**Kick-off: kamado grill on a wheeled cart**

Garden dealers ask us for a large kamado, a thick-walled charcoal cooker with a lid, that a household can wheel about a paved terrace. It should roast slowly all day, bake pizza, and feed eight. We plan 2,000 a year.

**Cooking**
- Main cooking surface at least 420 mm across in every direction, 800 to 1,000 mm above the floor, carrying an 8 kg roast.
- Direct grilling and indirect roasting, changed without undoing a fastener.
- 110 °C held for 8 hours on one fill of charcoal; 350 °C for pizza.
- Air inlet adjustable from shut to 4,000 mm², with embers kept in throughout. Closing the cooker must put the fire out.
- Cold ash comes out without unloading the cooker.

**Handling**
- The lid opens with one hand, at no more than 80 N, and stays fully open unaided.
- A work surface on each side, at least 350 x 250 mm, carrying 10 kg.
- No more than 1,500 mm wide in use. Packed for moving, it must pass a 900 mm garden gate.
- No more than 180 kg complete.
- It must not tip on a 10° slope with the lid open.

**Surroundings**
It lives outdoors all year, with rain, grease and ash. Owners will not adjust it often.

**Cost and making**
The works cost should stay under 850 euros. We are a metalworking shop and buy in what we cannot make. We pay for a press or heading die only where one piece is needed more than 5,000 times a year.

The designer's answer:

## What the brief asks of the structure

- **Heat:** 350 °C inside, and long burns on little air. That needs a thick, tight shell and no coating near the fire.
- **Lid:** a heavy shell makes a heavy lid. I estimate 42 kg, centred 350 mm ahead of a rear hinge: 412 N x 0.35 m = 144 Nm. At the handle, 762 mm from the pivot, that is 189 N. The limit is 80 N.
- **Side surfaces:** 10 kg on each is 100 N.
- **Castors:** the usual rule shares 180 kg over three of the four, so 60 kg each. On uneven paving, though, two opposite ones can carry nearly everything: with roast and shelf loads, (180 + 8 + 20) / 2 = 104 kg each. Hence 120 kg castors.

## Choices that fix the layout

| Question | Chosen | Rejected, and why |
|---|---|---|
| Shell | fired ceramic, 26 mm wall, bought | double-skinned steel: large dies for four skins, each needed only 2,000 times a year |
| Holding hinge and shelves | steel bands on felt | bolts through the shell: point loads in a brittle wall |
| Balancing the lid | six tension springs | a counterweight 200 mm behind the pivot: 144 / (9.81 x 0.2) = 73 kg; gas struts: their seals dislike a hot shell |
| Side surfaces | folding shelves | fixed shelves: about 1,340 mm wide, and the gate is 900 mm |
| Fire lining | six loose segments | one ring: it is hot inside and cooler outside, and would crack |
| Leg circle radius | 399 mm | 360 mm: it tips at about 9.6° |

For the last row I estimate the centre of mass, lid open, at 800 mm up and 80 mm behind the middle. With the rear castors trailing inward by 40 mm, the wheels touch 242 mm behind the middle: atan((242 − 80) / 800) = 11.5°.

## Gripping a shell whose size varies

Fired ceramic may come 1% over or under size. Each band is therefore an open hoop, 30 x 4.76 mm, with two ears 24 mm apart. On a 651 mm neck, 1% changes that gap by 20 mm, so an M8 x 60 screw spans every shell.

At 3 Nm the screw pulls 3 / (0.2 x 0.008) = 1.9 kN. Its line is 17.6 mm from the band's middle, which bends the ear to 1,875 x 17.6 / 113 = 290 MPa. S355 bears that; S235 would yield. The tightening torque must be kept. Hot steel grows more than ceramic, and felt settles: how much grip is then left, without retightening, is to be worked out and tested.

## A lid for one hand

Each spring has 4 mm wire, 26 mm outside diameter and 40 coils, and gives 6.1 N/mm. Shut, it is drawn 74 mm and pulls 455 N. Six of them, 42 mm behind the pivot, give 115 Nm and leave 29 Nm to lift: 38 N before friction.

Open at 56°, they still give 6 x 164 N x 48 mm = 47 Nm, against about 34 Nm from the lid. The surplus holds it on its stop: the upper spring bar lands on the lower hinge cheeks. Two screws draw the lower bar, to trim the balance or slacken the springs for service.

The springs twist the bands, so a welded strap doubles each band at the hinge. I estimate that the back of the lid still rises 2 to 3.3 mm; the two gaskets have 4 mm of squeeze to follow it.

## Air in, embers in, ash out

Two curved doors slide over a 120 x 75 mm port at the foot. Behind them, two screens with 3 mm slots stop embers. The 66 slots, in three rows, pass 66 x 64 = 4,200 mm²; two rows in a port 50 mm high would pass only 2,800 mm². Slid aside, the screens free the port for a 104 mm wide ash shovel, which runs in a trough under the fire grate. A cast cap, swing plate and perforated disc control the outlet.

## Fire, stones and food

A basket of about 8.7 litres holds some 2.2 kg of charcoal, or about 65 MJ: 2.3 kW over 8 hours. Above it stands a lift-out rack with four levels. Two half-round stones on the lowest make the heat indirect. Two half grates lie on the top level, their surface 900 mm above the floor.

## Cart and shelves

The bowl stands on a cross of 30 x 30 x 3 mm tube, between four bent rods. When two opposite castors carry the cart, each arm above them bears 104 kg, or 1,020 N. Its weakest section is at the rod's hole, 213 mm from a wheel that trails outward: 1,020 x 213 / 1,547 = 140 MPa, in S235. A 25 x 25 x 2 mm tube would see 1,020 x 213 / 707 = 307 MPa, which is past S235's yield.

Each shelf turns on pins in slotted brackets. In use its rails hook under fixed pins. Lifted and pulled out 21 mm, it folds down. The pins drop in through the tops of the slots, and an M3 set screw then closes each slot above its pin; left open, it would let a half-pulled shelf be lifted out. Each board is branded with its limit: 10 kg, no leaning.

## Making 2,000 a year

| Pieces | Material | Process, and what it asks |
|---|---|---|
| Bowl, dome, segments, stones | ceramic | bought; clearances and felt take up the size |
| Arms, posts, sleeves, cradle rods | S235 | sawn or bent, welded, powder-coated |
| Post caps | DC01 | drawn; 8,000 a year justify the die |
| Shelf pins, tool pegs | C10C | cold-headed; 16,000 and 8,000 a year |
| Bands, straps, cheeks, brackets, shelf rails | S355 | laser-cut, rolled and bent; holes clear of bends; shelf brackets drilled and tapped in the edge |
| Hinge cover, handle bow | S235 | laser-cut and folded |
| Spring bars | 42CrMo4, tempered | sawn, tapped; hard under the hooks |
| Tension bar | S355 | sawn from square bar, drilled, tapped |
| Springs | spring steel | coiled, zinc-plated and baked |
| Leg inserts | 11SMnPb30 | turned, knurled, tapped |
| Draft parts, firebox frame, basket | stainless 304 | laser-cut, rolled, welded; no coat to burn or scrape |
| Rack, grates, tools | stainless 304 | rod, strip and sheet, bent or welded |
| Vent parts, fire grate | cast iron | sand-cast; draft, and stock where faces slide |
| Shelf boards, grips | bamboo | sawn or routed; boards branded |

Castors (120 kg, M12 stems), thermometer, gaskets, weld studs and fasteners are bought.

## Order of assembly

1. Weld and coat the cart; press in the leg inserts and screw in the castors.
2. Fit gasket, felt and draft frame to the bowl, and stand it in the cart.
3. Clamp the lower band; fit the lower hinge cheeks and shelf brackets.
4. Load firebox, basket, rack, stones and grates.
5. Dress the dome with band, hinge cheeks, handle and vent, and join it at the pivots.
6. With the lid propped open, hang the springs slack, then draw and lock them.
7. Drop in the shelves, close their slots with the set screws and hang up the tools.

## Check against the brief

| Target | Verdict |
|---|---|
| Surface 420 mm across, 800 to 1,000 mm high | met: 469 mm over the outer rods, the narrowest way; 900 mm high |
| 8 kg roast | to be tested hot; the rods reach about 76 MPa |
| Direct and indirect, no fastener undone | met: stones lift out with the rack, on its two hooked handles |
| 110 °C for 8 h; 350 °C | to be tested |
| Inlet 0 to 4,000 mm², embers kept in | met by calculation: 66 x 64 = 4,200 mm² through the screens, which the doors close down to nothing |
| Fire goes out when closed | to be tested; check the rear seal with a paper strip. Only 29 / 0.358 = 81 N presses on some 2 m of gasket; if that can't squeeze it enough, softer gaskets or a catch that draws the lid down must be found |
| Ash out without unloading | met, through the port: 120 mm wide, for a 104 mm shovel |
| Lid at 80 N or less | met by calculation: 38 N, up to about 65 N if the hooks bind |
| Lid stays open | met on level ground, with about 13 Nm; **missed** facing more than about 5° downhill, where it may fall shut. A latch must hold it on its stop; its catch and its one-handed release are to be worked out |
| Work surfaces 350 x 250 mm | met: boards 428 x 300 mm |
| 10 kg on each | to be tested; the band may lift off its felt between the brackets, and must then be doubled there by a strap, as at the hinge |
| 1,500 mm wide; 900 mm gate | met: about 1,345 mm; 780 mm folded, tools off |
| 180 kg | about 171 kg as drawn; to be weighed again, since the changes below may add no more than 9 kg |
| 10° slope | 11.5° by estimate; to be tested |
| Wheeled about a paved terrace | castors bear 120 kg against 104 kg; the push needed on 85 mm wheels, over joints, is to be worked out and tested |
| Feeds eight | to be tested with a full meal: about 0.2 m² of grate, or 250 cm² a head |
| Outdoors all year, little adjustment | to be tested; the fire grate is only oiled, and the spring hooks rub on coated bars. The grate's life, sleeves or plating for the bars, and a paint that bears the flue gas at the vent are to be worked out |
| 850 euros | not costed; coated carbon steel outside the fire, stock gauges and few dies serve it |

Weak spots, and what must change:
- The lid has no damper. Let go below about 37° open, it falls shut, so it must be lowered by hand. A one-way damper must slow it; its force, and a place cool enough for its seals, are to be worked out.
- The springs have no side guard where the upper bar lands on the lower cheeks, and none at the back. Sheet guards must close both places to fingers; their shape is to be worked out, since the upper cheeks and the hinge cover turn through the same space.
- A person leaning on a shelf will bend it; the mark on the board only warns. The load at which it gives way, and stiffer brackets or a stop that keeps it from dropping, are to be worked out.
- The vent cap holds on its felt by friction alone. A tether must catch it; its anchor, and a length that still lets the cap come off for cleaning, are to be worked out.

The model that follows has no latch, damper, spring guards or tether yet, no stiffer shelf brackets or stop against dropping, and no sleeves or plating on the spring bars. All of them must be made and tested, every test left open above passed, and the whole costed against the 850 euros, before release.

design.py (build123d, millimetres) builds the pieces and their assembly, and ends with product, the parts list, where each made piece names the folder of its shop programs. Part 1 of 2:

FILE: design.py
from math import asin, atan, cos, degrees, hypot, pi, radians, sin, sqrt, tan

from build123d import *
from build123d.topology import SkipClean


# Sheet gauges
cheek_t, plate_t, flat_t, rail_t, sheet_t, thin_t, foil_t = 6.35, 4.76, 3.04, 2.28, 1.52, 1.21, 0.91
band_t = plate_t  # bands and hinge cheeks take the stock gauges that bear the lid's twist
lead_flat = 6.5  # between a rolled length and a bend

# Cart
post_r, post_d, post_wall, post_z, post_l = 399, 48, 2, 132, 578
sleeve_d, sleeve_wall, sleeve_h, sleeve_zs = 54, 2.8, 30, (375, 344)
cap_z, cap_h, cap_bore, cap_bend, cap_hole = 715, 26, 48.4, 3, 12.3
arm_w, arm_wall, arm_round, cope_d, rod_hole = 30, 3, 4.5, 54.2, 12.3  # two opposite arms can carry the whole cart
rod_d, rod_z, rod_bend, rod_gap, rod_from, rod_to = 12, 752, 18, 4, 6, 27  # from, to: degrees down the belly
rod_seat = 18  # inside the arm
insert_h, spigot_l, spigot_d, stem_d, stem_l = 19, 18, 44.1, 12, 25
wheel_d, wheel_w, guard_d, trail, race_z = 85, 28, 42, 40, 100

# Ceramic shells
bowl_z, bowl_h, floor_t, wall = 405, 507, 35, 26
shell_r, neck_r, neck_h = 320, 325.5, 34
bead_r, bead_h, bead_round = 335, 48, 17
belly_h, belly_r = 395, 770
shoulder_r, shoulder_angle = 158, 50
chimney_r, flue_r, chimney_h = 75, 52, 350  # outside of the chimney
grain_l, grain_w, grain_h, grain_pitch, grain_sectors = 23, 10, 1.3, 20, 24  # the pebbled skin repeats in sectors
bowl_gasket, lid_gasket, gasket_r, wrap_angle, wrap_span = 3, 8, 324, 20, 6
gasket_squeeze = 3  # the shut lid presses its hollow gasket down to lid_gasket
gasket_proud = 1  # the bowl's gasket stands above the gasket plane, since the springs lift the back of the shut lid
weave_count, weave_pitch, weave_depth = 7, 4, 0.4
dial_angle, dial_d, dial_h = 32, 80, 30
rim_z, shoulder_h = bowl_z + bowl_h + bowl_gasket, lid_gasket + neck_h + bead_h
crown_r = shoulder_r + (shell_r - shoulder_r) / cos(radians(shoulder_angle))
crown_h = shoulder_h - (shell_r - shoulder_r) * tan(radians(shoulder_angle))

# Bands; angles run clockwise from the hinge, seen from above
band_r, band_h, liner_t = 328, 30, 3
lower_band_h, upper_band_h = -19, 25  # from the gasket plane
ear_gap, ear_end, ear_hole, clamp_r, upper_clamp = 24, 13, 9, 348, 50  # the screws lie close to the bands, and are tightened to 3 Nm
lower_clamp = -39  # between hinge and shelf, so that tightening spreads neither
clamp_l = 60  # both screws reach across the ears on the largest shell
stud_d, stud_l, stud_hole, foot_end = 8, 20, 8.2, 2.5
foot_slot = (11.5, 8.5)  # long for the studs' splay, and narrow so that a foot bears on its studs
shelf_angle, upper_hinge_studs, bracket_studs, bow_stud = 97, (28.5, 32.5, 36.5), (41, 46), 16
lower_hinge_studs = (4.5, 10, 15.5)
lower_strap, upper_strap = 33, 39  # to each side; a strap doubles each band where the springs twist it
band_out = band_r + band_t
strap_out = band_out + band_t

# Hinge
lid_open, pivot_y, pivot_h, pivot_d, pivot_l, thrust_t = 56, 358, 20, 10, 10, 2
lower_cheek_x = 127
upper_cheek_x = lower_cheek_x + (cheek_t + thrust_t + pivot_l) / 2
bar_d, bar_tap, upper_bar, lower_bar = 16, 20, (396, 54), (431, -202)  # y and height
cover_y, cover_w, cover_h, cover_tab = 383, 60, 84, 44
spring_xs, spring_d, spring_wire, spring_coils, spring_free = (-102, -71, -26, 26, 71, 102), 26, 4, 40, 204
tension_w, tension_drop, tension_lean, tension_l = 20, 34, 7, 80  # two screws draw the lower bar down, to trim or to slacken the springs
tension_x = (spring_xs[3] + spring_xs[4]) / 2

# Handle
bow_x, bow_y, bow_h, bow_slot = 70, 392, 25, (13.5, 9)
handle_l, handle_h, handle_t, handle_round, handle_screws, handle_hole = 280, 40, 24, 10, 90, 5.5
badge_l, badge_h = 116, 20

# Top vent
vent_r, vent_skirt, vent_top, vent_wall, vent_bore, cast_draft = 85, 32, 10, 8, 50, 1.5
vent_pivot, vent_hole, vent_plate_t, swing_r = 69, 8.2, 10, 60
swing_screw_l, daisy_screw_l, vent_thread, wave_gap = 12, 8, 9, 0.7  # DIN 923 M6; two disc springs, 2.5 high, are pressed to 2
daisy_r, daisy_t, daisy_seat, daisy_hole, daisy_ring, daisy_count = 53, 9, 19, 18, 35, 5
daisy_web = daisy_screw_l - wave_gap

# Draft frame and doors, rolled about an axis that leans with the belly
draft_lean, draft_r, frame_l, frame_h = 23.1, 277.5, 300, 109
port_w, port_h, frame_screw_s, frame_screw_h = 120, 75, 141, 45.5
frame_slot = (8.5, 5.5)  # under the screws' heads, since the bowl's holes shift in the kiln
door_l, door_h, door_tab, door_play, door_t, track_t = 76, 97, 14, 0.06, 0.76, 1.9
spacer_h, lip_h, door_rail_l, door_stop = 5.5, 9, 262, 8
door_bow, door_free = 0.9, 2  # degrees: bowed at each end as it sits, and rolled further by so much, a door springs between its rails and its screen
screen_tab, screen_slot, screen_first, screen_pitch, screen_slots = 8, (22, 3), 12, 4.5, 11  # spark screens behind the doors
frame_felt, frame_felt_gap = 3, 2.4  # gasket between frame and bowl

# Firebox
stand_r, stand_h, stand_gap, hearth_r, hearth_bore = 195, 110, 280, 245, 130  # the bowl's wall centres the stand, and leaves the hot hearth room to grow
trough_flat, trough_wing, trough_slope, trough_front, trough_back = 30, 112, 45, -204, 134  # its floor is level with the draft port's sill
segment_count, segment_h, segment_foot, segment_heel, segment_r, segment_t = 6, 215, 165, 245, 266, 22
hoop_h, hoop_step, hoop_lip = 25, 5, 12  # the lip stands above the segments, and keeps the rack on them
fire_grate_r, fire_grate_t, fire_hole, fire_rings = 158, 10, 22, ((0, 1), (38, 6), (76, 12), (114, 18))
basket_r, basket_h, basket_slots = 150, 130, 30
hearth_z = bowl_z + floor_t + stand_h + flat_t

# Rack and grates
rack_r, rack_wire, rack_post_w, rack_post_h = 250, 8, 24, 172
rack_levels, rack_bar_d, rack_bar_y = (15, 51, 87, 123), 6, 110  # each level: a ring, two bars under it, and a divider between the halves
half_x = rack_wire / 2 + 1  # straight edge of a stone or a grate's frame, beside the divider
stone_r, stone_t = 240, 14
grate_r, grate_hoop_r, grate_hoop_d, grate_wire, grate_pitch, grate_rods = 260, 241, 6, 5, 16, 15
set_down = 0.04  # of welded wires into each other
rack_z = hearth_z + segment_h

# Shelves: x across, y outward from the pivot, z up
shelf_y, shelf_h, shelf_rise, shelf_lift, shelf_pull, shelf_entry = 316, 5, 2.5, 5, 21, 13
board_y, board_w, board_l, board_t, board_top, board_round, board_screws = 31, 300, 428, 15, 29, 3, (68, 294)
web_x, web_low, flange_w, bracket_h = 197, 17, 10, 10
nose_y, barb_y, barb_h = -36, -32, 2
bracket_x, flange_y = web_x + 0.5, band_h / 2 + shelf_h
pin_d, pin_l, pin_head, pin_head_h, lock_pin = 8, 9, 14, 2.5, (-28, 3)
keeper_d, keeper_l, keeper_z, keeper_sunk = 3, 16, 12.2, 8.5  # a set screw in the bracket's edge closes the slot above the pivot pin
peg_d, peg_l, peg_head, peg_head_h, peg_ys, peg_z = 6, 25, 9, 2, (144, 188, 232), -3

# Tools, which hang from their origin
tool_wire, tool_bend, scale_w, scale_t, scale_edge, rivet_hole = 5, 7.5, 28, 8, 2.5, 4.2
stem_w, stem_len, pan_top, pan_l = 16, 298, -251, 255
shovel_grip, lifter_grip, carrier_grip = (88, 56, 0), (194, 138, 0), (106, 58, 5)  # length, rivet pitch, rivets off the middle
carrier_groove, hang_out = -4, 15
carrier_back = 170  # so long that a rack handle's hooks spring into two eyes of the rack, and stay there


def line_of(start, heading, toward, steps):
    """A centre line: a number is a straight, (angle, radius) a bend, and a third figure turns the stock before it."""
    at, way, side = Vector(start), Vector(heading).normalized(), Vector(toward).normalized()
    with BuildLine() as line:
        for step in steps:
            if isinstance(step, tuple):
                angle, radius, *turn = step
                side = side.rotate(Axis((0, 0, 0), way), sum(turn))
                centre, normal = at + side * radius * angle / abs(angle), Axis((0, 0, 0), way.cross(side))
                at = ThreePointArc(*(centre + (at - centre).rotate(normal, angle * k) for k in (0, 0.5, 1))) @ 1
                way, side = way.rotate(normal, angle), side.rotate(normal, angle)
            else:
                at = Line(at, at + way * step) @ 1
    return line.wire()


def bent_rod(d, path):
    with BuildPart() as rod:
        with BuildSketch(Plane(path[0], z_dir=path[1])):
            Circle(d / 2)
        sweep(path=line_of(*path))
    return rod.part


def folded(section, height):
    """Sheet of a section (thickness, start, heading, steps along its middle), centred on the section's plane."""
    t, start, heading, steps = section
    way = Vector(1, 0).rotate(Axis.Z, heading)
    left = way.rotate(Axis.Z, 90)
    skins = [line_of(Vector(start) + left * e, way, left, [(s[0], s[1] - e * s[0] / abs(s[0])) if isinstance(s, tuple) else s for s in steps]) for e in (t / 2, -t / 2)]
    with BuildPart() as sheet:
        with BuildSketch():
            with BuildLine():
                add(skins)
                for end in (0, 1):
                    Line(skins[0] @ end, skins[1] @ end)
            make_face()
        extrude(amount=height / 2, both=True)
    return sheet.part


def polar(r, angle):
    return r * sin(radians(angle)), r * cos(radians(angle))


def radial(r, angle, z=0):
    """A place on a hoop, with its z axis pointing outward."""
    return Rot(0, 0, -angle) * Pos(0, r, z) * Rot(-90, 0, 0)


def leave_hoop(r, x, t):
    """Where a strip rolled to radius r bends out into an arm at x: the angle, the steps of the bend, and the arm's first y."""
    bend = 2.2 * t
    angle = degrees(asin((x + bend) / hypot(r + bend, lead_flat)) + atan(lead_flat / (r + bend)))
    return angle, [lead_flat, (angle - 90, bend)], polar(r + bend, angle)[1] + polar(lead_flat, angle)[0]


def foot_section(t, x, last_stud, reach, seat=band_out):
    """A foot that lies on the band or its strap, and its arm out to reach."""
    r, end = seat + t / 2, last_stud + foot_end
    angle, bend, y = leave_hoop(r, x, t)
    return t, polar(r, end), 180 - end, [(end - angle, r), *bend, reach - y]


def arc_section(t, inner_r, length):
    """A plain rolled strip, centred on +y."""
    r = inner_r + t / 2
    half = degrees(length / 2 / r)
    return t, polar(r, half), 180 - half, [(2 * half, r)]


def scoop_section(t, flat, flange, slope):
    """The hollow of shovel and ash trough, with flanges that rise at slope."""
    side = [(17, 120), 4, (slope - 17, 2.5), flange]
    tip = line_of((-flat / 2, 0), (-1, 0), (0, 1), side) @ 1
    return t, (tip.X, tip.Y + t / 2), -slope, [*side[::-1], flat, *side]


def handed(part, hand):
    return part if hand > 0 else mirror(part, Plane.YZ)


def ring(inner, outer, height):
    with BuildPart() as part:
        with BuildSketch():
            Circle(outer)
            Circle(inner, mode=Mode.SUBTRACT)
        extrude(amount=height)
    return part.part


def turned(*profile):
    with BuildPart() as part:
        with BuildSketch(Plane.XZ):
            Polygon(*profile, align=None)
        revolve(axis=Axis.Z)
    return part.part


def rod(d, length):
    with BuildPart() as part:
        Cylinder(d / 2, length)
    return part.part


# ---------------------------------------------------------------- cart
def make_post():
    return ring(post_d / 2 - post_wall, post_d / 2, post_l)


def make_sleeve():
    return ring(sleeve_d / 2 - sleeve_wall, sleeve_d / 2, sleeve_h)


def cup(r, top, bend, deep=cap_h):
    with BuildPart() as part:
        Cylinder(r, deep + top, align=(Align.CENTER, Align.CENTER, Align.MIN))
        fillet(part.edges().sort_by(Axis.Z)[-1], bend)
    return Pos(0, 0, -deep) * part.part


def make_post_cap():
    with BuildPart() as cap:
        add(cup(cap_bore / 2 + sheet_t, 0, cap_bend + sheet_t))
        add(cup(cap_bore / 2, -sheet_t, cap_bend), mode=Mode.SUBTRACT)
        Hole(cap_hole / 2)
    return cap.part


def belly(angle, out=0):
    """Radius and height of the bowl's skin so many degrees down its belly."""
    return shell_r - belly_r + (belly_r + out) * cos(radians(angle)), belly_h - (belly_r + out) * sin(radians(angle))


rod_knee, rod_heel = (Vector(belly(a, rod_gap + rod_d / 2)) + (0, bowl_z) for a in (rod_from, rod_to))
rod_drop = (rod_z - rod_bend * (1 - sin(radians(rod_from))) - rod_knee.Y) / cos(radians(rod_from))
rod_tail = (rod_heel.Y - bowl_z - rod_bend * sin(radians(rod_to))) / cos(radians(rod_to))
rod_foot_r = rod_heel.X - rod_tail * sin(radians(rod_to)) - rod_bend * (1 - cos(radians(rod_to)))
rod_reach = post_r - rod_knee.X - rod_drop * sin(radians(rod_from)) - rod_bend * (1 + cos(radians(rod_from)))
cradle_path = ((0, 0, -8), (0, 0, 1), (-1, 0, 0), [rod_z - cap_z + 8 - rod_bend, (90, rod_bend), rod_reach, (90 - rod_from, rod_bend), rod_drop, (rod_from - rod_to, belly_r + rod_gap + rod_d / 2), rod_tail, (rod_to, rod_bend), rod_seat])
arm_end = post_r - sqrt(cope_d**2 - arm_w**2) / 2 - 0.5


def make_cradle_rod():
    return bent_rod(rod_d, cradle_path)


def make_arm(start):
    """Square tube from start out to a sleeve, coped to it, with a seat for the cradle rod."""
    with BuildPart() as arm:
        with BuildSketch(Plane.YZ.offset(start)):
            RectangleRounded(arm_w, arm_w, arm_round)
            RectangleRounded(arm_w - 2 * arm_wall, arm_w - 2 * arm_wall, arm_round - arm_wall, mode=Mode.SUBTRACT)
        extrude(amount=arm_end - start)
        with GridLocations(2 * post_r, 0, 2, 1):
            Hole(cope_d / 2)
        with GridLocations(2 * rod_foot_r, 0, 2, 1):
            Hole(rod_hole / 2)  # the rod's seat above, a drain below
    return arm.part


def make_long_arm():
    return make_arm(-arm_end)


def make_short_arm():
    return make_arm(arm_w / 2)


insert_profile = [(post_d / 2 - 1, -insert_h), (post_d / 2, 1 - insert_h), (post_d / 2, 0), (spigot_d / 2, 0), (spigot_d / 2, spigot_l - 2), (spigot_d / 2 - 1, spigot_l)]


def make_leg_insert():
    return turned((stem_d / 2, -insert_h), *insert_profile, (stem_d / 2, spigot_l))


def make_castor_stem():
    with BuildPart() as stem:
        add(turned((0, race_z), (28, race_z), (28, race_z + 3), (22, race_z + 7), (0, race_z + 7)))
        with BuildSketch(Plane.XY.offset(race_z + 7)):
            RegularPolygon(16, 6, major_radius=False)
        extrude(amount=post_z - insert_h - race_z - 7)
        with BuildSketch(Plane.XY.offset(post_z - insert_h)):
            Circle(stem_d / 2)
        extrude(amount=stem_l)
    return stem.part


def make_castor_fork(brake=False):
    axle, top, half = (-trail, wheel_d / 2), race_z - 8, wheel_w / 2 + 3.5
    with BuildPart() as fork:
        with BuildSketch(Plane.XZ):
            Polygon((-55, top), (-55, 30), (-32, 26), (22, top - 6), (22, top), align=None)
            fillet(vertices().sort_by(Axis.Y)[:2], 12)
        extrude(amount=half, both=True)
        with Locations((0, 0, top - 3)):
            Box(200, wheel_w + 1, top, align=(Align.CENTER, Align.CENTER, Align.MAX), mode=Mode.SUBTRACT)
        add(turned((0, top - 3), (24, top - 3), (29, top + 1), (29, race_z - 0.2), (0, race_z - 0.2)))
        with BuildSketch(Plane.XZ), Locations(axle):
            Circle(5)
        extrude(amount=half, both=True)
        for side in (wheel_w / 2 + 0.2, -wheel_w / 2 - 1):
            with BuildSketch(Plane.XZ.offset(side)), Locations(axle):
                Circle(guard_d / 2)  # thread guards
            extrude(amount=0.8)
        with Locations([Pos(-trail - 6, side * (half - 1), top - 12) * Rot(90, 0, 0) for side in (1, -1)]):
            Cylinder(2.5, 4.5, mode=Mode.ADD if brake else Mode.SUBTRACT)  # the brake's rivet, or its empty hole
        for side in (half, -half - 4):
            with BuildSketch(Plane.XZ.offset(side)), Locations(axle):
                RegularPolygon(8, 6)
            extrude(amount=4)
        if brake:
            with BuildSketch(Plane.XZ):
                Polygon((-50, top), (-58, 99), (-100, 106), (-108, 101), (-107, 99), (-96, 99), (-78, 78), (-66, 84), (-50, 89), align=None)
            extrude(amount=half - 2, both=True)
            with BuildSketch(Plane.XZ), Locations((-78, 86)):
                Circle(3.5)
            extrude(amount=half, both=True)
    return fork.part


def make_castor_wheel():
    r, w = wheel_d / 2, wheel_w / 2
    with BuildPart() as wheel:
        with BuildSketch(Plane.XZ):
            half = [(5.1, w), (11, w), (12, w - 4), (26, w - 4), (27, w - 1), (30, w - 1), (31, w - 2), (r, w - 2)]
            Polygon(*[(x, -z) for x, z in half], *half[::-1], align=None)
            fillet(vertices().group_by(Axis.X)[-1], 7)
        revolve(axis=Axis.Z)
    return wheel.part


# ---------------------------------------------------------------- ceramics and seals
def at_angle(s):
    return degrees(s / (draft_r + thin_t / 2))


draft_place = Pos(0, -belly(draft_lean)[0], belly(draft_lean)[1]) * Rot(draft_lean, 0, 0) * Rot(0, 0, 180) * Pos(0, 1 - draft_r, 0)
frame_screw_places = [radial(draft_r, at_angle(s), z) for s in (-frame_screw_s, frame_screw_s) for z in (-frame_screw_h, frame_screw_h)]
dial_place = Pos(0, 0, crown_h) * Rot(dial_angle, 0, 0) * Pos(0, 0, crown_r)
seat_depth = 22  # of shell left under a nut


def grain():
    rim = Wire.make_polygon([(grain_l / 2, 0, -0.5), (0, grain_w / 2, -0.5), (-grain_l / 2, 0, -0.5), (0, -grain_w / 2, -0.5)])
    return Solid(Shell([Face(rim), *(Face(Wire.make_polygon([e @ 0, e @ 1, (0, 0, grain_h)])) for e in rim.edges())]))


def grained(profile, skin):
    """The profile revolved, with rows of grains along the rising line skin, each turned another way."""
    span, rows, places = 360 / grain_sectors, int(skin.length / grain_pitch), []
    for row in range(1, rows):
        at, way = skin @ ((row + 0.5) / rows), skin % ((row + 0.5) / rows)
        count, spot = round(radians(span) * at.X / grain_pitch), Plane((at.X, 0, at.Y), z_dir=(way.Y, 0, -way.X)).location
        places += [Rot(0, 0, span * (k + row * 0.38 % 1) / count) * spot * Rot(0, 0, 67 * (k % count) + 41 * row**2) for k in range(-1, count + 1)]
    with BuildPart() as sector:
        revolve(Plane.XZ * profile, Axis.Z, span)
        with Locations(places):
            add(grain())
        Cylinder(2 * shell_r, 4 * shell_r, span, align=(Align.NONE, Align.NONE, Align.CENTER), mode=Mode.INTERSECT)
    surface = Compound([f for f in sector.faces() if f.geom_type != GeomType.PLANE or abs(f.normal_at().Z) > 1e-6])
    return Solid(Shell([f for k in range(grain_sectors) for f in surface.rotate(Axis.Z, k * span).faces()]))


def bead(top, way):
    """The swelling beside a band, from the neck's end to the plain wall."""
    with BuildLine() as line:
        FilletPolyline((neck_r, top), (bead_r + 4, top + way * 15), (shell_r, top + way * 41), (shell_r, top + way * bead_h), radius=bead_round)
    return line.line


def make_bowl():
    foot, floor = (degrees(asin((belly_h - z) / (belly_r + out))) for z, out in ((0, 0), (floor_t, -wall)))
    with BuildSketch() as profile:
        with BuildLine():
            Polyline(belly(floor, -wall), (0, floor_t), (0, 0), belly(foot))
            skin = Spline(belly(foot), belly(foot / 2), (shell_r, bowl_h - neck_h - bead_h))
            add(bead(bowl_h - neck_h, -1))
            Polyline((neck_r, bowl_h - neck_h), (neck_r, bowl_h), (shell_r - wall, bowl_h), belly(0, -wall))
            Spline(belly(0, -wall), belly(floor / 2, -wall), belly(floor, -wall))
        make_face()
        fillet(vertices().group_by(Axis.Y)[0].sort_by(Axis.X)[-1], 20)
    with BuildPart() as openings:  # for the draft frame and its screws
        add(draft_place * folded(arc_section(12, draft_r - frame_felt_gap, frame_l + 10), frame_h + 4))
        with Locations([draft_place * place for place in frame_screw_places]):
            add(turned((0, -60), (9, -60), (9, -seat_depth), (3, -seat_depth), (3, 5), (0, 5)))
        with BuildSketch(Plane.XZ.offset(shell_r / 2)), Locations((0, belly(draft_lean)[1])):
            RectangleRounded(port_w + 2, port_h - 2, 8)
        extrude(amount=shell_r)
    with BuildPart() as bowl, SkipClean():
        add(grained(profile.sketch, skin), clean=False)
        add(draft_place * folded(arc_section(10, draft_r - 10, frame_l - 10), frame_h - 4), clean=False)  # seat of the draft frame
        add(openings.part, clean=False, mode=Mode.SUBTRACT)
    return bowl.part


def shoulder(angle, out=0):
    return shell_r - shoulder_r + (shoulder_r + out) * cos(radians(angle)), shoulder_h + (shoulder_r + out) * sin(radians(angle))


def crown(r, out=0):
    return r, crown_h + sqrt((crown_r + out) ** 2 - r**2)


def make_dome():
    neck = lid_gasket + neck_h
    with BuildSketch() as profile:
        with BuildLine() as outline:
            for out, r in ((0, chimney_r), (-wall, flue_r)):
                ThreePointArc(shoulder(0, out), shoulder(shoulder_angle / 2, out), shoulder(shoulder_angle, out))
                ThreePointArc(shoulder(shoulder_angle, out), crown(2 * r, out), crown(r, out))
                if not out:
                    skin = outline.wire()
            Polyline(crown(chimney_r), (chimney_r, chimney_h), (flue_r, chimney_h), crown(flue_r, -wall))
            Polyline(shoulder(0, -wall), (shell_r - wall, lid_gasket), (neck_r, lid_gasket), (neck_r, neck))
            add(bead(neck, 1))
        make_face()
        fillet(vertices().sort_by_distance(crown(flue_r, -wall))[0], 14)
    with BuildPart() as dome, SkipClean():
        add(grained(profile.sketch, skin), clean=False)
        add(dial_place * turned((0, -40), (12, -40), (12, -seat_depth), (4.5, -seat_depth), (4.5, 0), (dial_d / 2, 0), (dial_d / 2, 5), (0, 5)), clean=False, mode=Mode.SUBTRACT)
    return dome.part


def make_bowl_gasket():
    return ring(neck_r - band_h, neck_r, bowl_gasket + gasket_proud)

def gasket_arc(span, out, ribbed=False):
    inner, height = shell_r - wall - 5, lid_gasket + gasket_squeeze
    with BuildPart() as gasket:
        with BuildSketch(Plane.XZ), Locations(((inner + gasket_r) / 2, lid_gasket - height / 2)):
            RectangleRounded(gasket_r - inner + 2 * out, height + 2 * out, 3 + out)
            if ribbed:
                with Locations((0, -height / 2)), GridLocations(weave_pitch, 0, weave_count, 1):
                    Rectangle(1, 2 * weave_depth, mode=Mode.SUBTRACT)
        revolve(axis=Axis.Z, revolution_arc=span)
    return Rot(0, 0, 90 - span / 2) * gasket.part


def make_gasket_wrap():
    with BuildPart() as wrap:
        add(gasket_arc(wrap_span, 0))
        add(gasket_arc(2 * wrap_span, -0.5), mode=Mode.SUBTRACT)
    return wrap.part


def make_lid_gasket():
    with BuildPart() as gasket:
        add(gasket_arc(360, 0, ribbed=True))
        add([Rot(0, 0, a) * make_gasket_wrap() for a in (wrap_angle, -wrap_angle)], mode=Mode.SUBTRACT)
    return gasket.part

def make_thermometer():
    r, face = dial_d / 2, dial_h - 2
    with BuildPart() as dial:
        add(turned((0, -60), (2, -58), (2, -32), (4, -32), (4, 0), (30, 0), (r - 4, 8), (r - 4, dial_h - 8), (r, dial_h - 7), (r, face), (r - 3, dial_h), (r - 5, face), (0, face)))
        with BuildSketch(Plane.XY.offset(face)), PolarLocations(r - 10, 17, -30, 255):
            Rectangle(6, 0.8)  # ticks
        extrude(amount=-0.3, mode=Mode.SUBTRACT)
        with BuildSketch(Plane.XY.offset(face)):
            Polygon((-2, -8), (2, -8), (0, r - 14), align=None)  # pointer
        extrude(amount=1)
    return dial.part


def make_firebox_segment():
    belt, ledge = segment_h - 120, segment_h - hoop_h
    with BuildPart() as segment:
        with BuildSketch(Plane.XZ):
            with BuildLine():
                Polyline((segment_foot, 16), (segment_foot, 0), (segment_heel, 0))
                TangentArc((segment_r, belt), (segment_heel, 0), tangent=(0, -1))
                Polyline((segment_r, belt), (segment_r, ledge), (segment_r - hoop_step, ledge), (segment_r - hoop_step, segment_h), (segment_r - segment_t, segment_h), (segment_r - segment_t, belt))
                TangentArc((segment_r - segment_t, belt), (segment_foot, 16), tangent=(0, -1))
            make_face()
        revolve(axis=Axis.Z, revolution_arc=360 / segment_count - 0.6)
        with Locations(radial(segment_r, 90 - 180 / segment_count + 0.3, 90)):
            Hole(9)
    return segment.part


def make_deflector_stone():
    with BuildPart() as stone:
        with BuildSketch():
            Circle(stone_r)
            split(bisect_by=Plane.YZ.offset(half_x))
        extrude(amount=stone_t)
    return stone.part


# ---------------------------------------------------------------- bands, hinge and handle
lower_hinge, upper_hinge = ([hand * a for hand in (1, -1) for a in angles] for angles in (lower_hinge_studs, upper_hinge_studs))
shelf_studs = [side * shelf_angle + hand * a for side in (1, -1) for hand in (1, -1) for a in bracket_studs]
bow_studs = [180 - bow_stud, 180 + bow_stud]
band_mid, ear_x = band_r + band_t / 2, (ear_gap + band_t) / 2
ear_angle, ear_bend, ear_root = leave_hoop(band_mid, ear_x, band_t)
ear_l = clamp_r + ear_end - ear_root
band_section = (band_t, (-ear_x, clamp_r + ear_end), -90, [ear_l, *ear_bend[::-1], (360 - 2 * ear_angle, band_mid), *ear_bend, ear_l])


def band_blank(studs, clamp):
    with BuildPart() as band:
        add(folded(band_section, band_h))
        fillet(band.edges().filter_by(Axis.X).group_by(Axis.Y)[-1], 6)
        with Locations([radial(band_r, a - clamp) for a in studs]):
            Cylinder(stud_hole / 2, 4 * band_t, mode=Mode.SUBTRACT)
    return band.part


def make_band(studs, clamp):
    with BuildPart() as band:
        add(band_blank(studs, clamp))
        with Locations(Pos(0, clamp_r) * Rot(0, 90, 0)):
            Cylinder(ear_hole / 2, 2 * ear_gap, mode=Mode.SUBTRACT)
    return band.part


def strap_section(span):
    return arc_section(band_t, band_out, radians(2 * span) * (band_out + band_t / 2))


def make_hinge_strap(span, studs):
    with BuildPart() as strap:
        add(folded(strap_section(span), band_h))
        with Locations([radial(band_out, a) for a in studs]):
            Cylinder(stud_hole / 2, 4 * band_t, mode=Mode.SUBTRACT)
    return strap.part


def footed_plate(section, studs, outline, holes):
    """A plate with a foot on the band's studs; outline and holes (y, z, d) as seen from its side."""
    with BuildPart() as plate:
        add(folded(section, 600))
        with BuildSketch(Plane.YZ):
            Polygon((200, band_h / 2), (200, -band_h / 2), *outline, align=None)
            fillet(vertices(), 5)
            for y, z, d in holes:
                with Locations((y, z)):
                    Circle(d / 2, mode=Mode.SUBTRACT)
        extrude(amount=band_r, both=True, mode=Mode.INTERSECT)
        with BuildSketch(*(radial(band_out, a) for a in studs)):
            SlotOverall(*foot_slot)
        extrude(amount=2 * cheek_t, both=True, mode=Mode.SUBTRACT)
    return plate.part


lid_place = Pos(0, pivot_y, pivot_h) * Rot(-lid_open, 0, 0) * Pos(0, -pivot_y, -pivot_h)
open_bar = (lid_place * Pos(0, *upper_bar)).position
lower_cheek_section = foot_section(cheek_t, -lower_cheek_x - cheek_t / 2, -lower_hinge_studs[0], 460, strap_out)  # the left one; its foot is turned inward
upper_cheek_section = foot_section(cheek_t, upper_cheek_x + cheek_t / 2, upper_hinge_studs[-1], 460, strap_out)
lower_bar_place = Pos(0, *lower_bar) * Rot(tension_lean, 0, 0)
tension_place = lower_bar_place * Pos(0, 0, -tension_drop)


def lower_cheek_blank(hand):
    """The upper spring bar lands on its top edge and stops the lid; its tail carries the tension bar."""
    pivot, stop, (_, y, z) = pivot_h - lower_band_h, open_bar.Z - bar_d / 2 - lower_band_h, tension_place.position - (0, 0, lower_band_h)
    outline = [(342, -band_h / 2), (y - 16, z - 15), (y + 15, z - 15), (open_bar.Y + 14, stop), (pivot_y + 30, stop), (pivot_y + 10, pivot + 15), (pivot_y - 13, pivot + 15), (342, band_h / 2)]
    with BuildPart() as cheek:
        add(footed_plate(lower_cheek_section, [-a for a in lower_hinge_studs], outline, [(y, z, 8.5)]))
        with Locations((0, 0, band_h), (0, 0, -band_h)):
            Box(1.6 * lower_cheek_x, 3 * band_r, band_h, mode=Mode.SUBTRACT)  # the foot is as high as its strap
    return handed(cheek.part, -hand)


def pivot_tap(hand):
    return Pos(hand * (lower_cheek_x + cheek_t), pivot_y, pivot_h - lower_band_h) * Rot(0, hand * 90, 0)


def make_lower_cheek(hand):
    with BuildPart() as cheek:
        add(lower_cheek_blank(hand))
        with Locations(pivot_tap(hand)):
            Hole(4, cheek_t)  # M8 for the pivot screw
    return cheek.part


def make_upper_cheek(hand):
    pivot, top, back = pivot_h - upper_band_h, cover_h - rail_t - upper_band_h, cover_y + cover_w / 2
    outline = [(335, -band_h / 2), (pivot_y - 10, pivot - 15), (pivot_y + 14, pivot - 15), (back, top - 40), (back, top), (back - cover_w, top), (324, band_h / 2)]
    return handed(footed_plate(upper_cheek_section, upper_hinge_studs, outline, [(pivot_y, pivot, pivot_d + 0.3), (upper_bar[0], upper_bar[1] - upper_band_h, bar_d + 0.4)]), hand)


upper_bar_l, lower_bar_l, tension_bar_l = 2 * (upper_cheek_x + cheek_t), 2 * lower_cheek_x - 4, 2 * lower_cheek_x


def bar_ends(length):
    return [Rot(0, hand * 90, 0) * Pos(0, 0, length / 2) for hand in (1, -1)]


def make_upper_spring_bar():
    """It lies in both cheeks; the screws in its ends hold only the cover."""
    with BuildPart() as bar:
        Cylinder(bar_d / 2, upper_bar_l, rotation=(0, 90, 0))
        with Locations(bar_ends(upper_bar_l)):
            Hole(4, bar_tap)
            Hole(3.4, bar_tap + 5)
    return bar.part


def make_lower_spring_bar():
    with BuildPart() as bar:
        Cylinder(bar_d / 2, lower_bar_l, rotation=(0, 90, 0))
        with GridLocations(2 * tension_x, 0, 2, 1):
            Hole(4)  # M8 for the tension screws
    return bar.part


def make_tension_bar():
    with BuildPart() as bar:
        Box(tension_bar_l, tension_w, tension_w)
        with GridLocations(2 * tension_x, 0, 2, 1):
            Hole(4.5)
        with Locations(bar_ends(tension_bar_l)):
            Hole(4, bar_tap)
            Hole(3.4, bar_tap + 5)
    return bar.part


cover_x, cover_bend = upper_cheek_x + cheek_t + rail_t / 2, 1.5 * rail_t
cover_section = (rail_t, (cover_x, -cover_tab), 90, [cover_tab + rail_t / 2 - cover_bend, (90, cover_bend), 2 * (cover_x - cover_bend), (90, cover_bend), cover_tab + rail_t / 2 - cover_bend])


def make_hinge_cover():
    with BuildPart() as cover:
        add(folded(cover_section, cover_w))
        fillet(cover.edges().filter_by(Axis.X).group_by(Axis.Y)[0], 12)
        with Locations(Pos(0, upper_bar[1] - cover_h, cover_y - upper_bar[0]) * Rot(0, 90, 0)):
            Cylinder(4.25, 3 * cover_x, mode=Mode.SUBTRACT)
    return cover.part


spring_way = (open_bar - (0, *lower_bar)).normalized()
hook_reach = (bar_d + spring_wire) / 2
spring_l = (open_bar - (0, *lower_bar)).length + 2 * hook_reach


def make_spring():
    with BuildPart() as spring:
        add(ring(spring_d / 2 - spring_wire, spring_d / 2, spring_l))
        with Locations([Pos(0, 0, z) * Rot(90, 0, 0) for z in (hook_reach, spring_l - hook_reach)]):
            Hole(bar_d / 2 + 0.02)  # the hooks go round the spring bars
    return spring.part


bow_bend = 1.5 * plate_t
bow_foot = foot_section(plate_t, bow_x, bow_stud + 1, bow_y - plate_t / 2 - bow_bend)
bow_section = (*bow_foot[:3], [*bow_foot[3], (90, bow_bend), 2 * (bow_x - bow_bend), (90, bow_bend), *bow_foot[3][::-1]])
bow_taps = [radial(bow_y, 0) * Pos(hand * handle_screws / 2, 0) for hand in (1, -1)]


def handle_bow_blank():
    with BuildPart() as bow:
        add(folded(bow_section, bow_h))
        slot_angle = bow_stud + degrees((bow_slot[0] - bow_slot[1]) / 2 / band_out)
        with BuildSketch(*(radial(band_out, a) for a in (slot_angle, -slot_angle))):
            SlotOverall(*bow_slot)
        extrude(amount=2 * plate_t, both=True, mode=Mode.SUBTRACT)
    return bow.part


def make_handle_bow():
    with BuildPart() as bow:
        add(handle_bow_blank())
        with Locations(bow_taps):
            Hole(2.5, 2 * plate_t)
    return bow.part


def make_handle():
    with BuildPart() as handle:
        with BuildSketch():
            Rectangle(handle_l, handle_h)
        extrude(amount=handle_t)
        fillet(handle.edges().group_by(Axis.Z)[-1], handle_round)
        with GridLocations(handle_screws, 0, 2, 1):
            Hole(handle_hole / 2)
    return handle.part


def make_handle_plate():
    with BuildPart() as plate:
        with BuildSketch():
            RectangleRounded(badge_l, badge_h, 3)
            with GridLocations(handle_screws, 0, 2, 1):
                Circle(handle_hole / 2, mode=Mode.SUBTRACT)
        extrude(amount=thin_t)
    return plate.part


# ---------------------------------------------------------------- top vent
def vent_cap_casting(stock=0):
    slope, top, inner = tan(radians(cast_draft)), vent_top + stock, vent_r - vent_wall
    with BuildPart() as cap:
        with BuildSketch(Plane.XZ):
            Polygon((vent_bore, 0), (inner, 0), (inner + vent_skirt * slope, -vent_skirt), (vent_r - vent_skirt * slope, -vent_skirt), (vent_r, 0), (vent_r - top * slope, top), (vent_bore + top * slope, top), align=None)
            fillet(vertices().sort_by_distance((inner, 0))[0], 3)
        revolve(axis=Axis.Z)
    return cap.part


def make_vent_cap():
    with BuildPart() as cap:
        add(vent_cap_casting())
        with Locations((0, -vent_pivot)):
            Hole(3)
    return cap.part


def swing_plate_casting(stock=0):
    with BuildPart() as plate:
        with BuildSketch(Plane.XY.offset(-stock)):
            Circle(swing_r)
            SlotCenterToCenter(2 * vent_pivot, 26, rotation=90)  # ear for the pivot, and thumb tab
            fillet(vertices().filter_by_position(Axis.Y, -swing_r, swing_r).filter_by_position(Axis.X, -swing_r / 2, swing_r / 2), 8)
            with PolarLocations(daisy_ring, daisy_count, 90):
                Circle(daisy_hole / 2, mode=Mode.SUBTRACT)
        extrude(amount=vent_plate_t + 2 * stock, taper=cast_draft)
    return plate.part


def make_swing_plate():
    with BuildPart() as plate:
        add(swing_plate_casting())
        Hole(3)
        with Locations((0, -vent_pivot)):
            Hole(vent_hole / 2)
    return plate.part


def daisy_disc_casting(stock=0):
    with BuildPart() as disc:
        with BuildSketch(Plane.XY.offset(-stock)):
            Circle(daisy_r)
            with PolarLocations(daisy_ring, daisy_count, 90):
                Circle(daisy_hole / 2, mode=Mode.SUBTRACT)
        extrude(amount=daisy_t + stock, taper=cast_draft)
        with BuildSketch(Plane.XY.offset(daisy_t)), Locations((0, -daisy_ring - 6)):
            Circle(6)
        extrude(amount=16, taper=cast_draft)  # knob
        fillet(disc.edges().group_by(Axis.Z)[-3].sort_by(SortBy.LENGTH)[0], 3)
    return disc.part


def make_daisy_disc():
    with BuildPart() as disc:
        add(daisy_disc_casting())
        with Locations((0, 0, daisy_t)):
            CounterBoreHole(vent_hole / 2, daisy_seat / 2, daisy_t - daisy_web)
    return disc.part


# ---------------------------------------------------------------- draft frame
frame_section = arc_section(thin_t, draft_r, frame_l)
spacer_section = arc_section(track_t, draft_r + thin_t, door_rail_l)
lip_section = arc_section(foil_t, draft_r + thin_t + track_t, door_rail_l)
door_span = at_angle(door_l)


def slider_section(layer, tab, bow=0):
    """A screen (layer 0) or the door on it (layer 1), with its tab bent out at the middle of the port."""
    out = door_play + door_t / 2 + layer * (door_play + door_t)
    r = draft_r + thin_t + out
    angle, (lead, (turn, bend)), _ = leave_hoop(r, out, door_t)
    half = (door_span - angle) / 2
    return door_t, polar(r, door_span), 180 - door_span - bow, [(2 * (half + bow), r * sin(radians(half)) / sin(radians(half + bow))), lead, (turn - bow, bend), tab]


screen_section, door_section = slider_section(0, screen_tab), slider_section(1, door_tab, door_bow)


def ported(section, height):
    with BuildPart() as sheet:
        add(folded(section, height))
        with BuildSketch(radial(draft_r, 0)):
            RectangleRounded(port_w, port_h, 8)
        extrude(amount=20, both=True, mode=Mode.SUBTRACT)
    return sheet.part


def make_frame_gasket():
    with BuildPart() as gasket:
        add(ported(arc_section(frame_felt, draft_r - frame_felt, frame_l - 6), frame_h - 4))
        with Locations(frame_screw_places):
            Hole(2.75, 2 * frame_felt)
    return gasket.part


def make_draft_frame():
    with BuildPart() as frame:
        add(ported(frame_section, frame_h))
        fillet([e for e in frame.edges() if abs(e.length - thin_t) < 0.01 and abs(e.center().Z) > frame_h / 2 - 1], 4)
        with BuildSketch(*frame_screw_places):
            SlotOverall(*frame_slot)
        extrude(amount=3 * thin_t, both=True, mode=Mode.SUBTRACT)
    return frame.part


def make_rail_spacer():
    with BuildPart() as spacer:
        add(folded(spacer_section, lip_h))
        with BuildSketch(Plane.XZ), Locations((0, -spacer_h)):
            Rectangle(2 * door_rail_l, lip_h)
            Rectangle(door_stop - 0.1, lip_h, mode=Mode.SUBTRACT)  # doors and screens shut against this tooth
        extrude(amount=-2 * draft_r, mode=Mode.SUBTRACT)
    return spacer.part


def make_door_rail():
    return folded(lip_section, lip_h)


def slider(section, tab):
    with BuildPart() as sheet:
        add(folded(section, door_h))
        with BuildSketch(Plane.YZ), Locations((sheet.part.bounding_box().max.Y - tab, 0)):
            Rectangle(3 * tab, 2 * door_h)
            Rectangle(8, port_h + 8, mode=Mode.SUBTRACT)
            RectangleRounded(2 * tab, 26, tab / 2 - 1, mode=Mode.SUBTRACT)  # finger tab
        extrude(amount=door_stop / 2, both=True, mode=Mode.SUBTRACT)
    return sheet.part


def make_draft_door():
    return slider(door_section, door_tab)


def make_spark_screen():
    with BuildPart() as screen:
        add(slider(screen_section, screen_tab))
        with BuildSketch(*(radial(draft_r, at_angle(screen_first + k * screen_pitch), z) for k in range(screen_slots) for z in (-port_h / 3, 0, port_h / 3))):
            SlotOverall(*screen_slot, rotation=90)
        extrude(amount=5, mode=Mode.SUBTRACT)
    return screen.part


# ---------------------------------------------------------------- firebox
stand_open = degrees(asin(stand_gap / 2 / stand_r))
stand_section = (sheet_t, polar(stand_r, 180 - stand_open), stand_open, [(360 - 2 * stand_open, stand_r)])
trough_section = scoop_section(thin_t, trough_flat, trough_wing, trough_slope)
trough_half, trough_h = -trough_section[1][0], trough_section[1][1] + thin_t / 2 * cos(radians(trough_slope))
hoop_section = arc_section(sheet_t, segment_r - hoop_step + 1, 2 * pi * (segment_r - hoop_step + 1 + sheet_t / 2) - 0.5)
basket_section = arc_section(thin_t, basket_r, 2 * pi * (basket_r + thin_t / 2) - 0.5)


def make_firebox_stand():
    with BuildPart() as stand:
        add(folded(stand_section, stand_h))
        with Locations([radial(stand_r, a) for a in range(-120, 121, 40)]):
            Hole(15, 5)
    return stand.part


def make_hearth_plate():
    return ring(hearth_bore, hearth_r, flat_t)


def make_ash_trough():
    """It hangs under the whole fire grate; ash slides down its wings into the hollow that the shovel runs in."""
    return folded(trough_section, trough_back - trough_front)


def make_trough_end():
    top, deep = trough_half + 2, trough_h + 4
    with BuildPart() as end:
        with BuildSketch():
            Polygon((-top, 0), (-top, -8), (deep - top - 8, -deep), (top + 8 - deep, -deep), (top, -8), (top, 0), align=None)
        extrude(amount=thin_t)
    return end.part


def make_firebox_hoop():
    return folded(hoop_section, hoop_h + hoop_lip)


def pierced_disc(r, t, taper=0):
    with BuildPart() as disc:
        with BuildSketch():
            Circle(r)
            for radius, count in fire_rings:
                with PolarLocations(radius, count):
                    Circle(fire_hole / 2, mode=Mode.SUBTRACT)
        extrude(amount=t, taper=taper)
    return disc.part


def make_fire_grate():
    return pierced_disc(fire_grate_r, fire_grate_t, cast_draft)


def make_basket_floor():
    return pierced_disc(basket_r - 0.1, sheet_t)


def make_basket_wall():
    with BuildPart() as basket:
        add(folded(basket_section, basket_h))
        with BuildSketch(*(radial(basket_r, (k + 0.5) * 360 / basket_slots, -12) for k in range(basket_slots))):
            SlotOverall(basket_h - 60, 10, rotation=90)
        with BuildSketch(*(radial(basket_r, a, basket_h / 2 - 20) for a in (90, -90))):
            SlotOverall(70, 20)  # finger holes
        extrude(amount=10, both=True, mode=Mode.SUBTRACT)
    return basket.part


# ---------------------------------------------------------------- rack and grates
hoop_cut = degrees(asin(half_x / grate_hoop_r))
grate_hoop_path = ((*polar(grate_hoop_r, 180 - hoop_cut), 0), (*polar(1, 90 - hoop_cut), 0), (*polar(1, -hoop_cut), 0), [(180 - 2 * hoop_cut, grate_hoop_r)])
grate_bar_l = grate_hoop_r - grate_hoop_d / 2 - half_x
rack_bar_l, divider_l = 2 * round(sqrt(rack_r**2 - rack_bar_y**2)) + rack_wire, 2 * rack_r - rack_wire - 1
grate_xs = [(k + 0.5) * grate_pitch for k in range(grate_rods)]
grate_reach = [rack_r if abs(x - rack_r / sqrt(2)) < grate_pitch / 2 else grate_r for x in grate_xs]  # one rod ends short of the posts
grate_lengths = [2 * int(sqrt(r**2 - (x + grate_wire / 2) ** 2)) for x, r in zip(grate_xs, grate_reach)]


def make_rack_post():
    with BuildPart() as post:
        with BuildSketch():
            RectangleRounded(rack_post_w, rack_post_h, 3, align=(Align.CENTER, Align.MIN))
            with Locations((0, rack_post_h - 18)):
                Circle(6, mode=Mode.SUBTRACT)  # eye for the rack handle
            with Locations((0, rack_post_h)):
                SlotOverall(14, 10, rotation=90, mode=Mode.SUBTRACT)
        extrude(amount=flat_t)
    return post.part


def make_rack_ring():
    with BuildPart() as hoop:
        Torus(rack_r, rack_wire / 2)
    return hoop.part


def make_rack_bar():
    return rod(rack_bar_d, rack_bar_l)


def make_rack_divider():
    return rod(rack_wire, divider_l)


def make_grate_hoop():
    return bent_rod(grate_hoop_d, grate_hoop_path)


def make_grate_bar():
    with BuildPart() as bar:
        Box(grate_hoop_d, grate_hoop_d, grate_bar_l)
    return bar.part


def make_grate_rod(k):
    return rod(grate_wire, grate_lengths[k])


# ---------------------------------------------------------------- shelves
shelf_place = Pos(0, shelf_y, shelf_h) * Rot(shelf_rise, 0, 0)
lock_at = (shelf_place * Pos(0, *lock_pin)).position
bracket_section = foot_section(plate_t, bracket_x + plate_t / 2, bracket_studs[-1], 400)
rail_bend, ledge_z, lip_x = 1.5 * rail_t, board_top - board_t - rail_t / 2, (board_l + rail_t) / 2
rail_section = (rail_t, (web_x + flange_w, rail_t / 2 - web_low), 180, [flange_w + rail_t / 2 - rail_bend, (-90, rail_bend), ledge_z + web_low - rail_t / 2 - 2 * rail_bend, (-90, rail_bend),
                                                                         lip_x - web_x + rail_t / 2 - 2 * rail_bend, (90, rail_bend), board_top - ledge_z - rail_bend])


def keeper_place(hand):
    return Pos(hand * (bracket_x + plate_t / 2), shelf_y + shelf_pull + bracket_h, keeper_z) * Rot(-90, 0, 0)


def make_shelf_bracket(hand):
    end, low = shelf_y + shelf_pull + bracket_h, shelf_h - bracket_h
    outline = [(shelf_y + 9, -band_h / 2), (shelf_y + 16, low), (end, low), (end, band_h / 2)]
    with BuildPart() as bracket:
        add(footed_plate(bracket_section, bracket_studs, outline, [(lock_at.Y, lock_at.Z, pin_d + 0.2)]))
        with BuildSketch(Plane.YZ):
            with Locations((shelf_y + shelf_pull / 2, shelf_h + 0.15)):
                SlotCenterToCenter(shelf_pull - 0.3, pin_d + 0.3)
            with Locations((shelf_y + shelf_entry, shelf_h)):
                Rectangle(pin_d + 0.4, 2 * bracket_h, align=(Align.CENTER, Align.MIN))  # the pivot pin drops in here
        extrude(amount=band_r, mode=Mode.SUBTRACT)
        with Locations(keeper_place(1)):
            Hole(keeper_d / 2, keeper_sunk + keeper_l + 0.5)  # M3, across the entry
    return handed(bracket.part, hand)

def make_shelf_rail(hand):
    """Its nose hooks under the lock pin, and lets go when the shelf is lifted; folded, the end of its flange stops under the bracket."""
    end, top, low, nose = board_y + board_w, ledge_z - rail_bend - 0.5, 2 * rail_t - web_low + 0.5, lock_pin[1] - pin_d / 2
    with BuildPart() as rail:
        add(Plane.XZ * folded(rail_section, 2 * end))
        with BuildSketch(Plane.YZ):
            Polygon((nose_y, low), (flange_y, low), (flange_y, -40), (end, -40), (end, 40), (board_y, 40), (board_y, top), (-11, top), (-21, nose),
                    (barb_y, nose), (barb_y, nose + barb_h), (nose_y, nose + barb_h), align=None)
            fillet(vertices().group_by(Axis.X)[0], 2)
            with Locations((0, 0)):
                Circle(pin_d / 2 + 0.1, mode=Mode.SUBTRACT)
            with Locations([(y, peg_z) for y in peg_ys]):
                Circle(peg_d / 2 + 0.1, mode=Mode.SUBTRACT)
            with Locations((board_screws[0], board_top - board_t / 2)):
                Circle(2.25, mode=Mode.SUBTRACT)
            with Locations((board_screws[1], board_top - board_t / 2)):
                SlotOverall(8, 4.5, mode=Mode.SUBTRACT)  # the board may swell
        extrude(amount=band_r, mode=Mode.INTERSECT)
    return handed(rail.part, hand)


def pin_profile(d, length, head, head_h):
    return [(0, -length), (d / 2 - 0.5, -length), (d / 2, 0.5 - length), (d / 2, 0), (head / 2, 0), (head / 2, head_h - 1), (head / 2 - 1, head_h), (0, head_h)]


def make_shelf_pin():
    return turned(*pin_profile(pin_d, pin_l, pin_head, pin_head_h))


def make_tool_peg():
    return turned(*pin_profile(peg_d, peg_l, peg_head, peg_head_h))

board_holes = [Pos(hand * board_l / 2, y - board_y, board_t / 2) * Rot(0, hand * 90, 0) for hand in (1, -1) for y in board_screws]
pilot_d, pilot_depth = 3, 26


def make_shelf_board():
    with BuildPart() as board:
        Box(board_l, board_w, board_t, align=(Align.CENTER, Align.MIN, Align.MIN))
        fillet(board.edges().group_by(Axis.Z)[0].filter_by(Axis.Y), board_round)  # clears the rails' bends
        with Locations(board_holes):
            Hole(pilot_d / 2, pilot_depth)
    return board.part


# ---------------------------------------------------------------- tools
pan_section = scoop_section(foil_t, 20, 12, 85)
hook_z = peg_d / 2 + tool_wire / 2 - tool_bend
prong = [208, (-36, 30), 46, (25, 20), 16]
prong_tip = line_of((tool_bend, 0, hook_z), (0, 0, -1), (-1, 0, 0), [*prong, (100, tool_bend, 90), 10])
lifter_path = (prong_tip @ 1, -(prong_tip % 1), prong_tip.edges()[-2].normal().cross(prong_tip % 1),
               [10, (100, tool_bend), prong[4], (*prong[3], 90), *prong[2::-1], (180, tool_bend), *prong, (100, tool_bend, -90), 10])
carrier_half = [10, (125, tool_bend), 34, (43, tool_bend), 116, (36, tool_bend)]
carrier_path = ((tool_bend, 0, hook_z - 10), (0, 0, 1), (-1, 0, 0), [*carrier_half, carrier_back, *carrier_half[::-1]])
lifter_grooves, carrier_grooves, groove_d = (-tool_bend, tool_bend), (carrier_groove,), tool_wire + 0.1
shovel_grip_z, lifter_grip_z = -20 - shovel_grip[0] / 2, -17 - lifter_grip[0] / 2


def make_shovel_pan():
    with BuildPart() as pan:
        add(folded(pan_section, pan_l))
        fillet(pan.edges().filter_by(Axis.Z, reverse=True).group_by(Axis.Y)[-1], 10)
    return pan.part


def make_shovel_stem():
    with BuildPart() as stem:
        with BuildSketch():
            with Locations((0, peg_d / 2 + 4 - stem_len / 2)):
                SlotOverall(stem_len, stem_w, rotation=90)
            with Locations((0, peg_d / 2 - 11)):
                SlotOverall(22, peg_head + 0.5, rotation=90, mode=Mode.SUBTRACT)
            with Locations((0, shovel_grip_z)), GridLocations(0, shovel_grip[1], 1, 2):
                Circle(rivet_hole / 2, mode=Mode.SUBTRACT)
        extrude(amount=flat_t)
    return stem.part


def make_lifter_wire():
    return bent_rod(tool_wire, lifter_path)


def make_rack_handle_wire():
    return bent_rod(tool_wire, carrier_path)


scale_outline = [(-scale_w / 2, 0), (-scale_w / 2, scale_edge - scale_t), (scale_edge - scale_w / 2, -scale_t), (scale_w / 2 - scale_edge, -scale_t), (scale_w / 2, scale_edge - scale_t), (scale_w / 2, 0)]
stem_groove = (stem_w + 0.4, flat_t + 0.1)


def make_scale(grip, grooves=()):
    """Half a grip along x, with round grooves for wire or a flat one for the shovel's stem."""
    length, pitch, aside = grip
    with BuildPart() as half:
        with BuildSketch(Plane.YZ):
            Polygon(*scale_outline, align=None)
            for y in grooves:
                with Locations((y, 0)):
                    Circle(groove_d / 2, mode=Mode.SUBTRACT)
            if not grooves:
                Rectangle(*stem_groove, mode=Mode.SUBTRACT)
        extrude(amount=length / 2, both=True)
        with Locations((0, aside)), GridLocations(pitch, 0, 2, 1):
            Hole(rivet_hole / 2)
    return half.part


# ---------------------------------------------------------------- standard parts
def hexagon(af, height, z=0):
    with BuildPart() as part:
        with BuildSketch(Plane.XY.offset(z)):
            RegularPolygon(af / 2, 6, major_radius=False)
        extrude(amount=height)
    return part.part


def make_nut(d, af, height):
    with BuildPart() as nut:
        add(hexagon(af, height))
        Hole(d / 2)
    return nut.part


def make_bolt(d, length, af, height):
    with BuildPart() as bolt:
        add(hexagon(af, height))
        Cylinder(d / 2, length, align=(Align.CENTER, Align.CENTER, Align.MAX))
    return bolt.part


def make_dome_nut():
    with BuildPart() as nut:
        add(hexagon(13, 6.4))
        Cylinder(6.15, 16, align=(Align.CENTER, Align.CENTER, Align.MIN))
        fillet(nut.edges().sort_by(Axis.Z)[-1], 6)
        Hole(4, 9.6)
    return nut.part


def make_screw(shank, head, head_h, key=0, domed=False):
    """shank: (diameter, length) of each step, from the head."""
    with BuildPart() as screw:
        Cylinder(head / 2, head_h, align=(Align.CENTER, Align.CENTER, Align.MIN))
        fillet(screw.edges().sort_by(Axis.Z)[-1], 0.8 * head_h if domed else 0.6)
        for d, length in shank:
            Cylinder(d / 2, length, align=(Align.CENTER, Align.CENTER, Align.MAX))
        if key:
            add(hexagon(key, head_h, head_h / 2), mode=Mode.SUBTRACT)
    return screw.part


def make_vent_screw(length):
    with BuildPart() as screw:
        add(make_screw([(8, length), (6, length + vent_thread)], 13, 3.1))
        with Locations((0, 0, 3.1)):
            Box(13, 1.6, 3.2, mode=Mode.SUBTRACT)
    return screw.part


def make_rivet():
    return turned((0, -2 * scale_t - 2.4), (2, -2 * scale_t - 1.8), (3.5, -2 * scale_t), (2, -2 * scale_t), (2, 0), (3.5, 0), (2, 1.8), (0, 2.4))


if __name__ == "__main__":
    corners = [Rot(0, 0, a) for a in (225, 315, 45, 135)]  # the front two first
    castors = [Pos((c * Pos(post_r, 0)).position) for c in corners]
    hands = (1, -1)
    bowl, rim = Pos(0, 0, bowl_z), Pos(0, 0, rim_z)
    lid, draft = rim * lid_place, bowl * draft_place
    lower, upper = rim * Pos(0, 0, lower_band_h), lid * Pos(0, 0, upper_band_h)
    bands = [lower * Rot(0, 0, -lower_clamp), upper * Rot(0, 0, -upper_clamp)]
    studs = [band * radial(r, a) for band, r, angles in ((lower, band_out, lower_hinge), (lower, band_r, shelf_studs), (upper, band_out, upper_hinge), (upper, band_r, bow_studs)) for a in angles]
    washers = [s * Pos(0, 0, band_t + t) for s, t in zip(studs, [cheek_t] * 6 + [plate_t] * 8 + [cheek_t] * 6 + [plate_t] * 2)]
    clamps = [b * Pos(0, clamp_r) * Rot(0, 90, 0) for b in bands]
    tension = rim * tension_place
    across = lambda hand, x, y, z: Pos(hand * x, y, z) * Rot(0, hand * 90, 0)
    spring_places = [rim * Plane(Vector(x, *lower_bar) - spring_way * hook_reach, x_dir=spring_way.cross(Vector(1, 0, 0)), z_dir=spring_way).location for x in spring_xs]
    door_rails = [draft * Rot(0, a, 0) * Pos(0, 0, (frame_h - lip_h) / 2) for a in (0, 180)]
    sliders = [draft * Pos(0, 0, door_h / 2 + spacer_h - frame_h / 2) * Rot(0, a, 0) for a in (180, 0)]
    grip = upper * radial(bow_y, 180)
    vent = lid * Pos(0, 0, chimney_h)
    swing = vent * Pos(0, 0, vent_top)
    daisy = swing * Pos(0, 0, vent_plate_t)
    swing_pivot, disc_h = swing * Pos(0, -vent_pivot), (swing_screw_l - vent_plate_t) / 2
    floor, hearth, rack = bowl * Pos(0, 0, floor_t), Pos(0, 0, hearth_z), Pos(0, 0, rack_z)
    halves = [rack * Rot(0, 0, a) for a in (0, 180)]
    grate_z = rack_levels[-1] + rack_wire / 2
    hoop_z = grate_z - grate_hoop_d / 2 + set_down
    sides = [lower * Rot(0, 0, -side * shelf_angle) for side in hands]  # right, left
    shelves = [side * shelf_place for side in sides]
    pegs = [(shelf, hand, y) for shelf, hand in zip(shelves, hands) for y in peg_ys[::2]]
    hung = [Pos((shelf * Pos(hand * (web_x + hang_out), y, peg_z)).position) * Rot(0, 0, hand * (90 - shelf_angle)) for shelf, hand, y in pegs]
    carriers, lifter, shovel = hung[:2], hung[2], hung[3]
    carrier_line = line_of(*carrier_path)
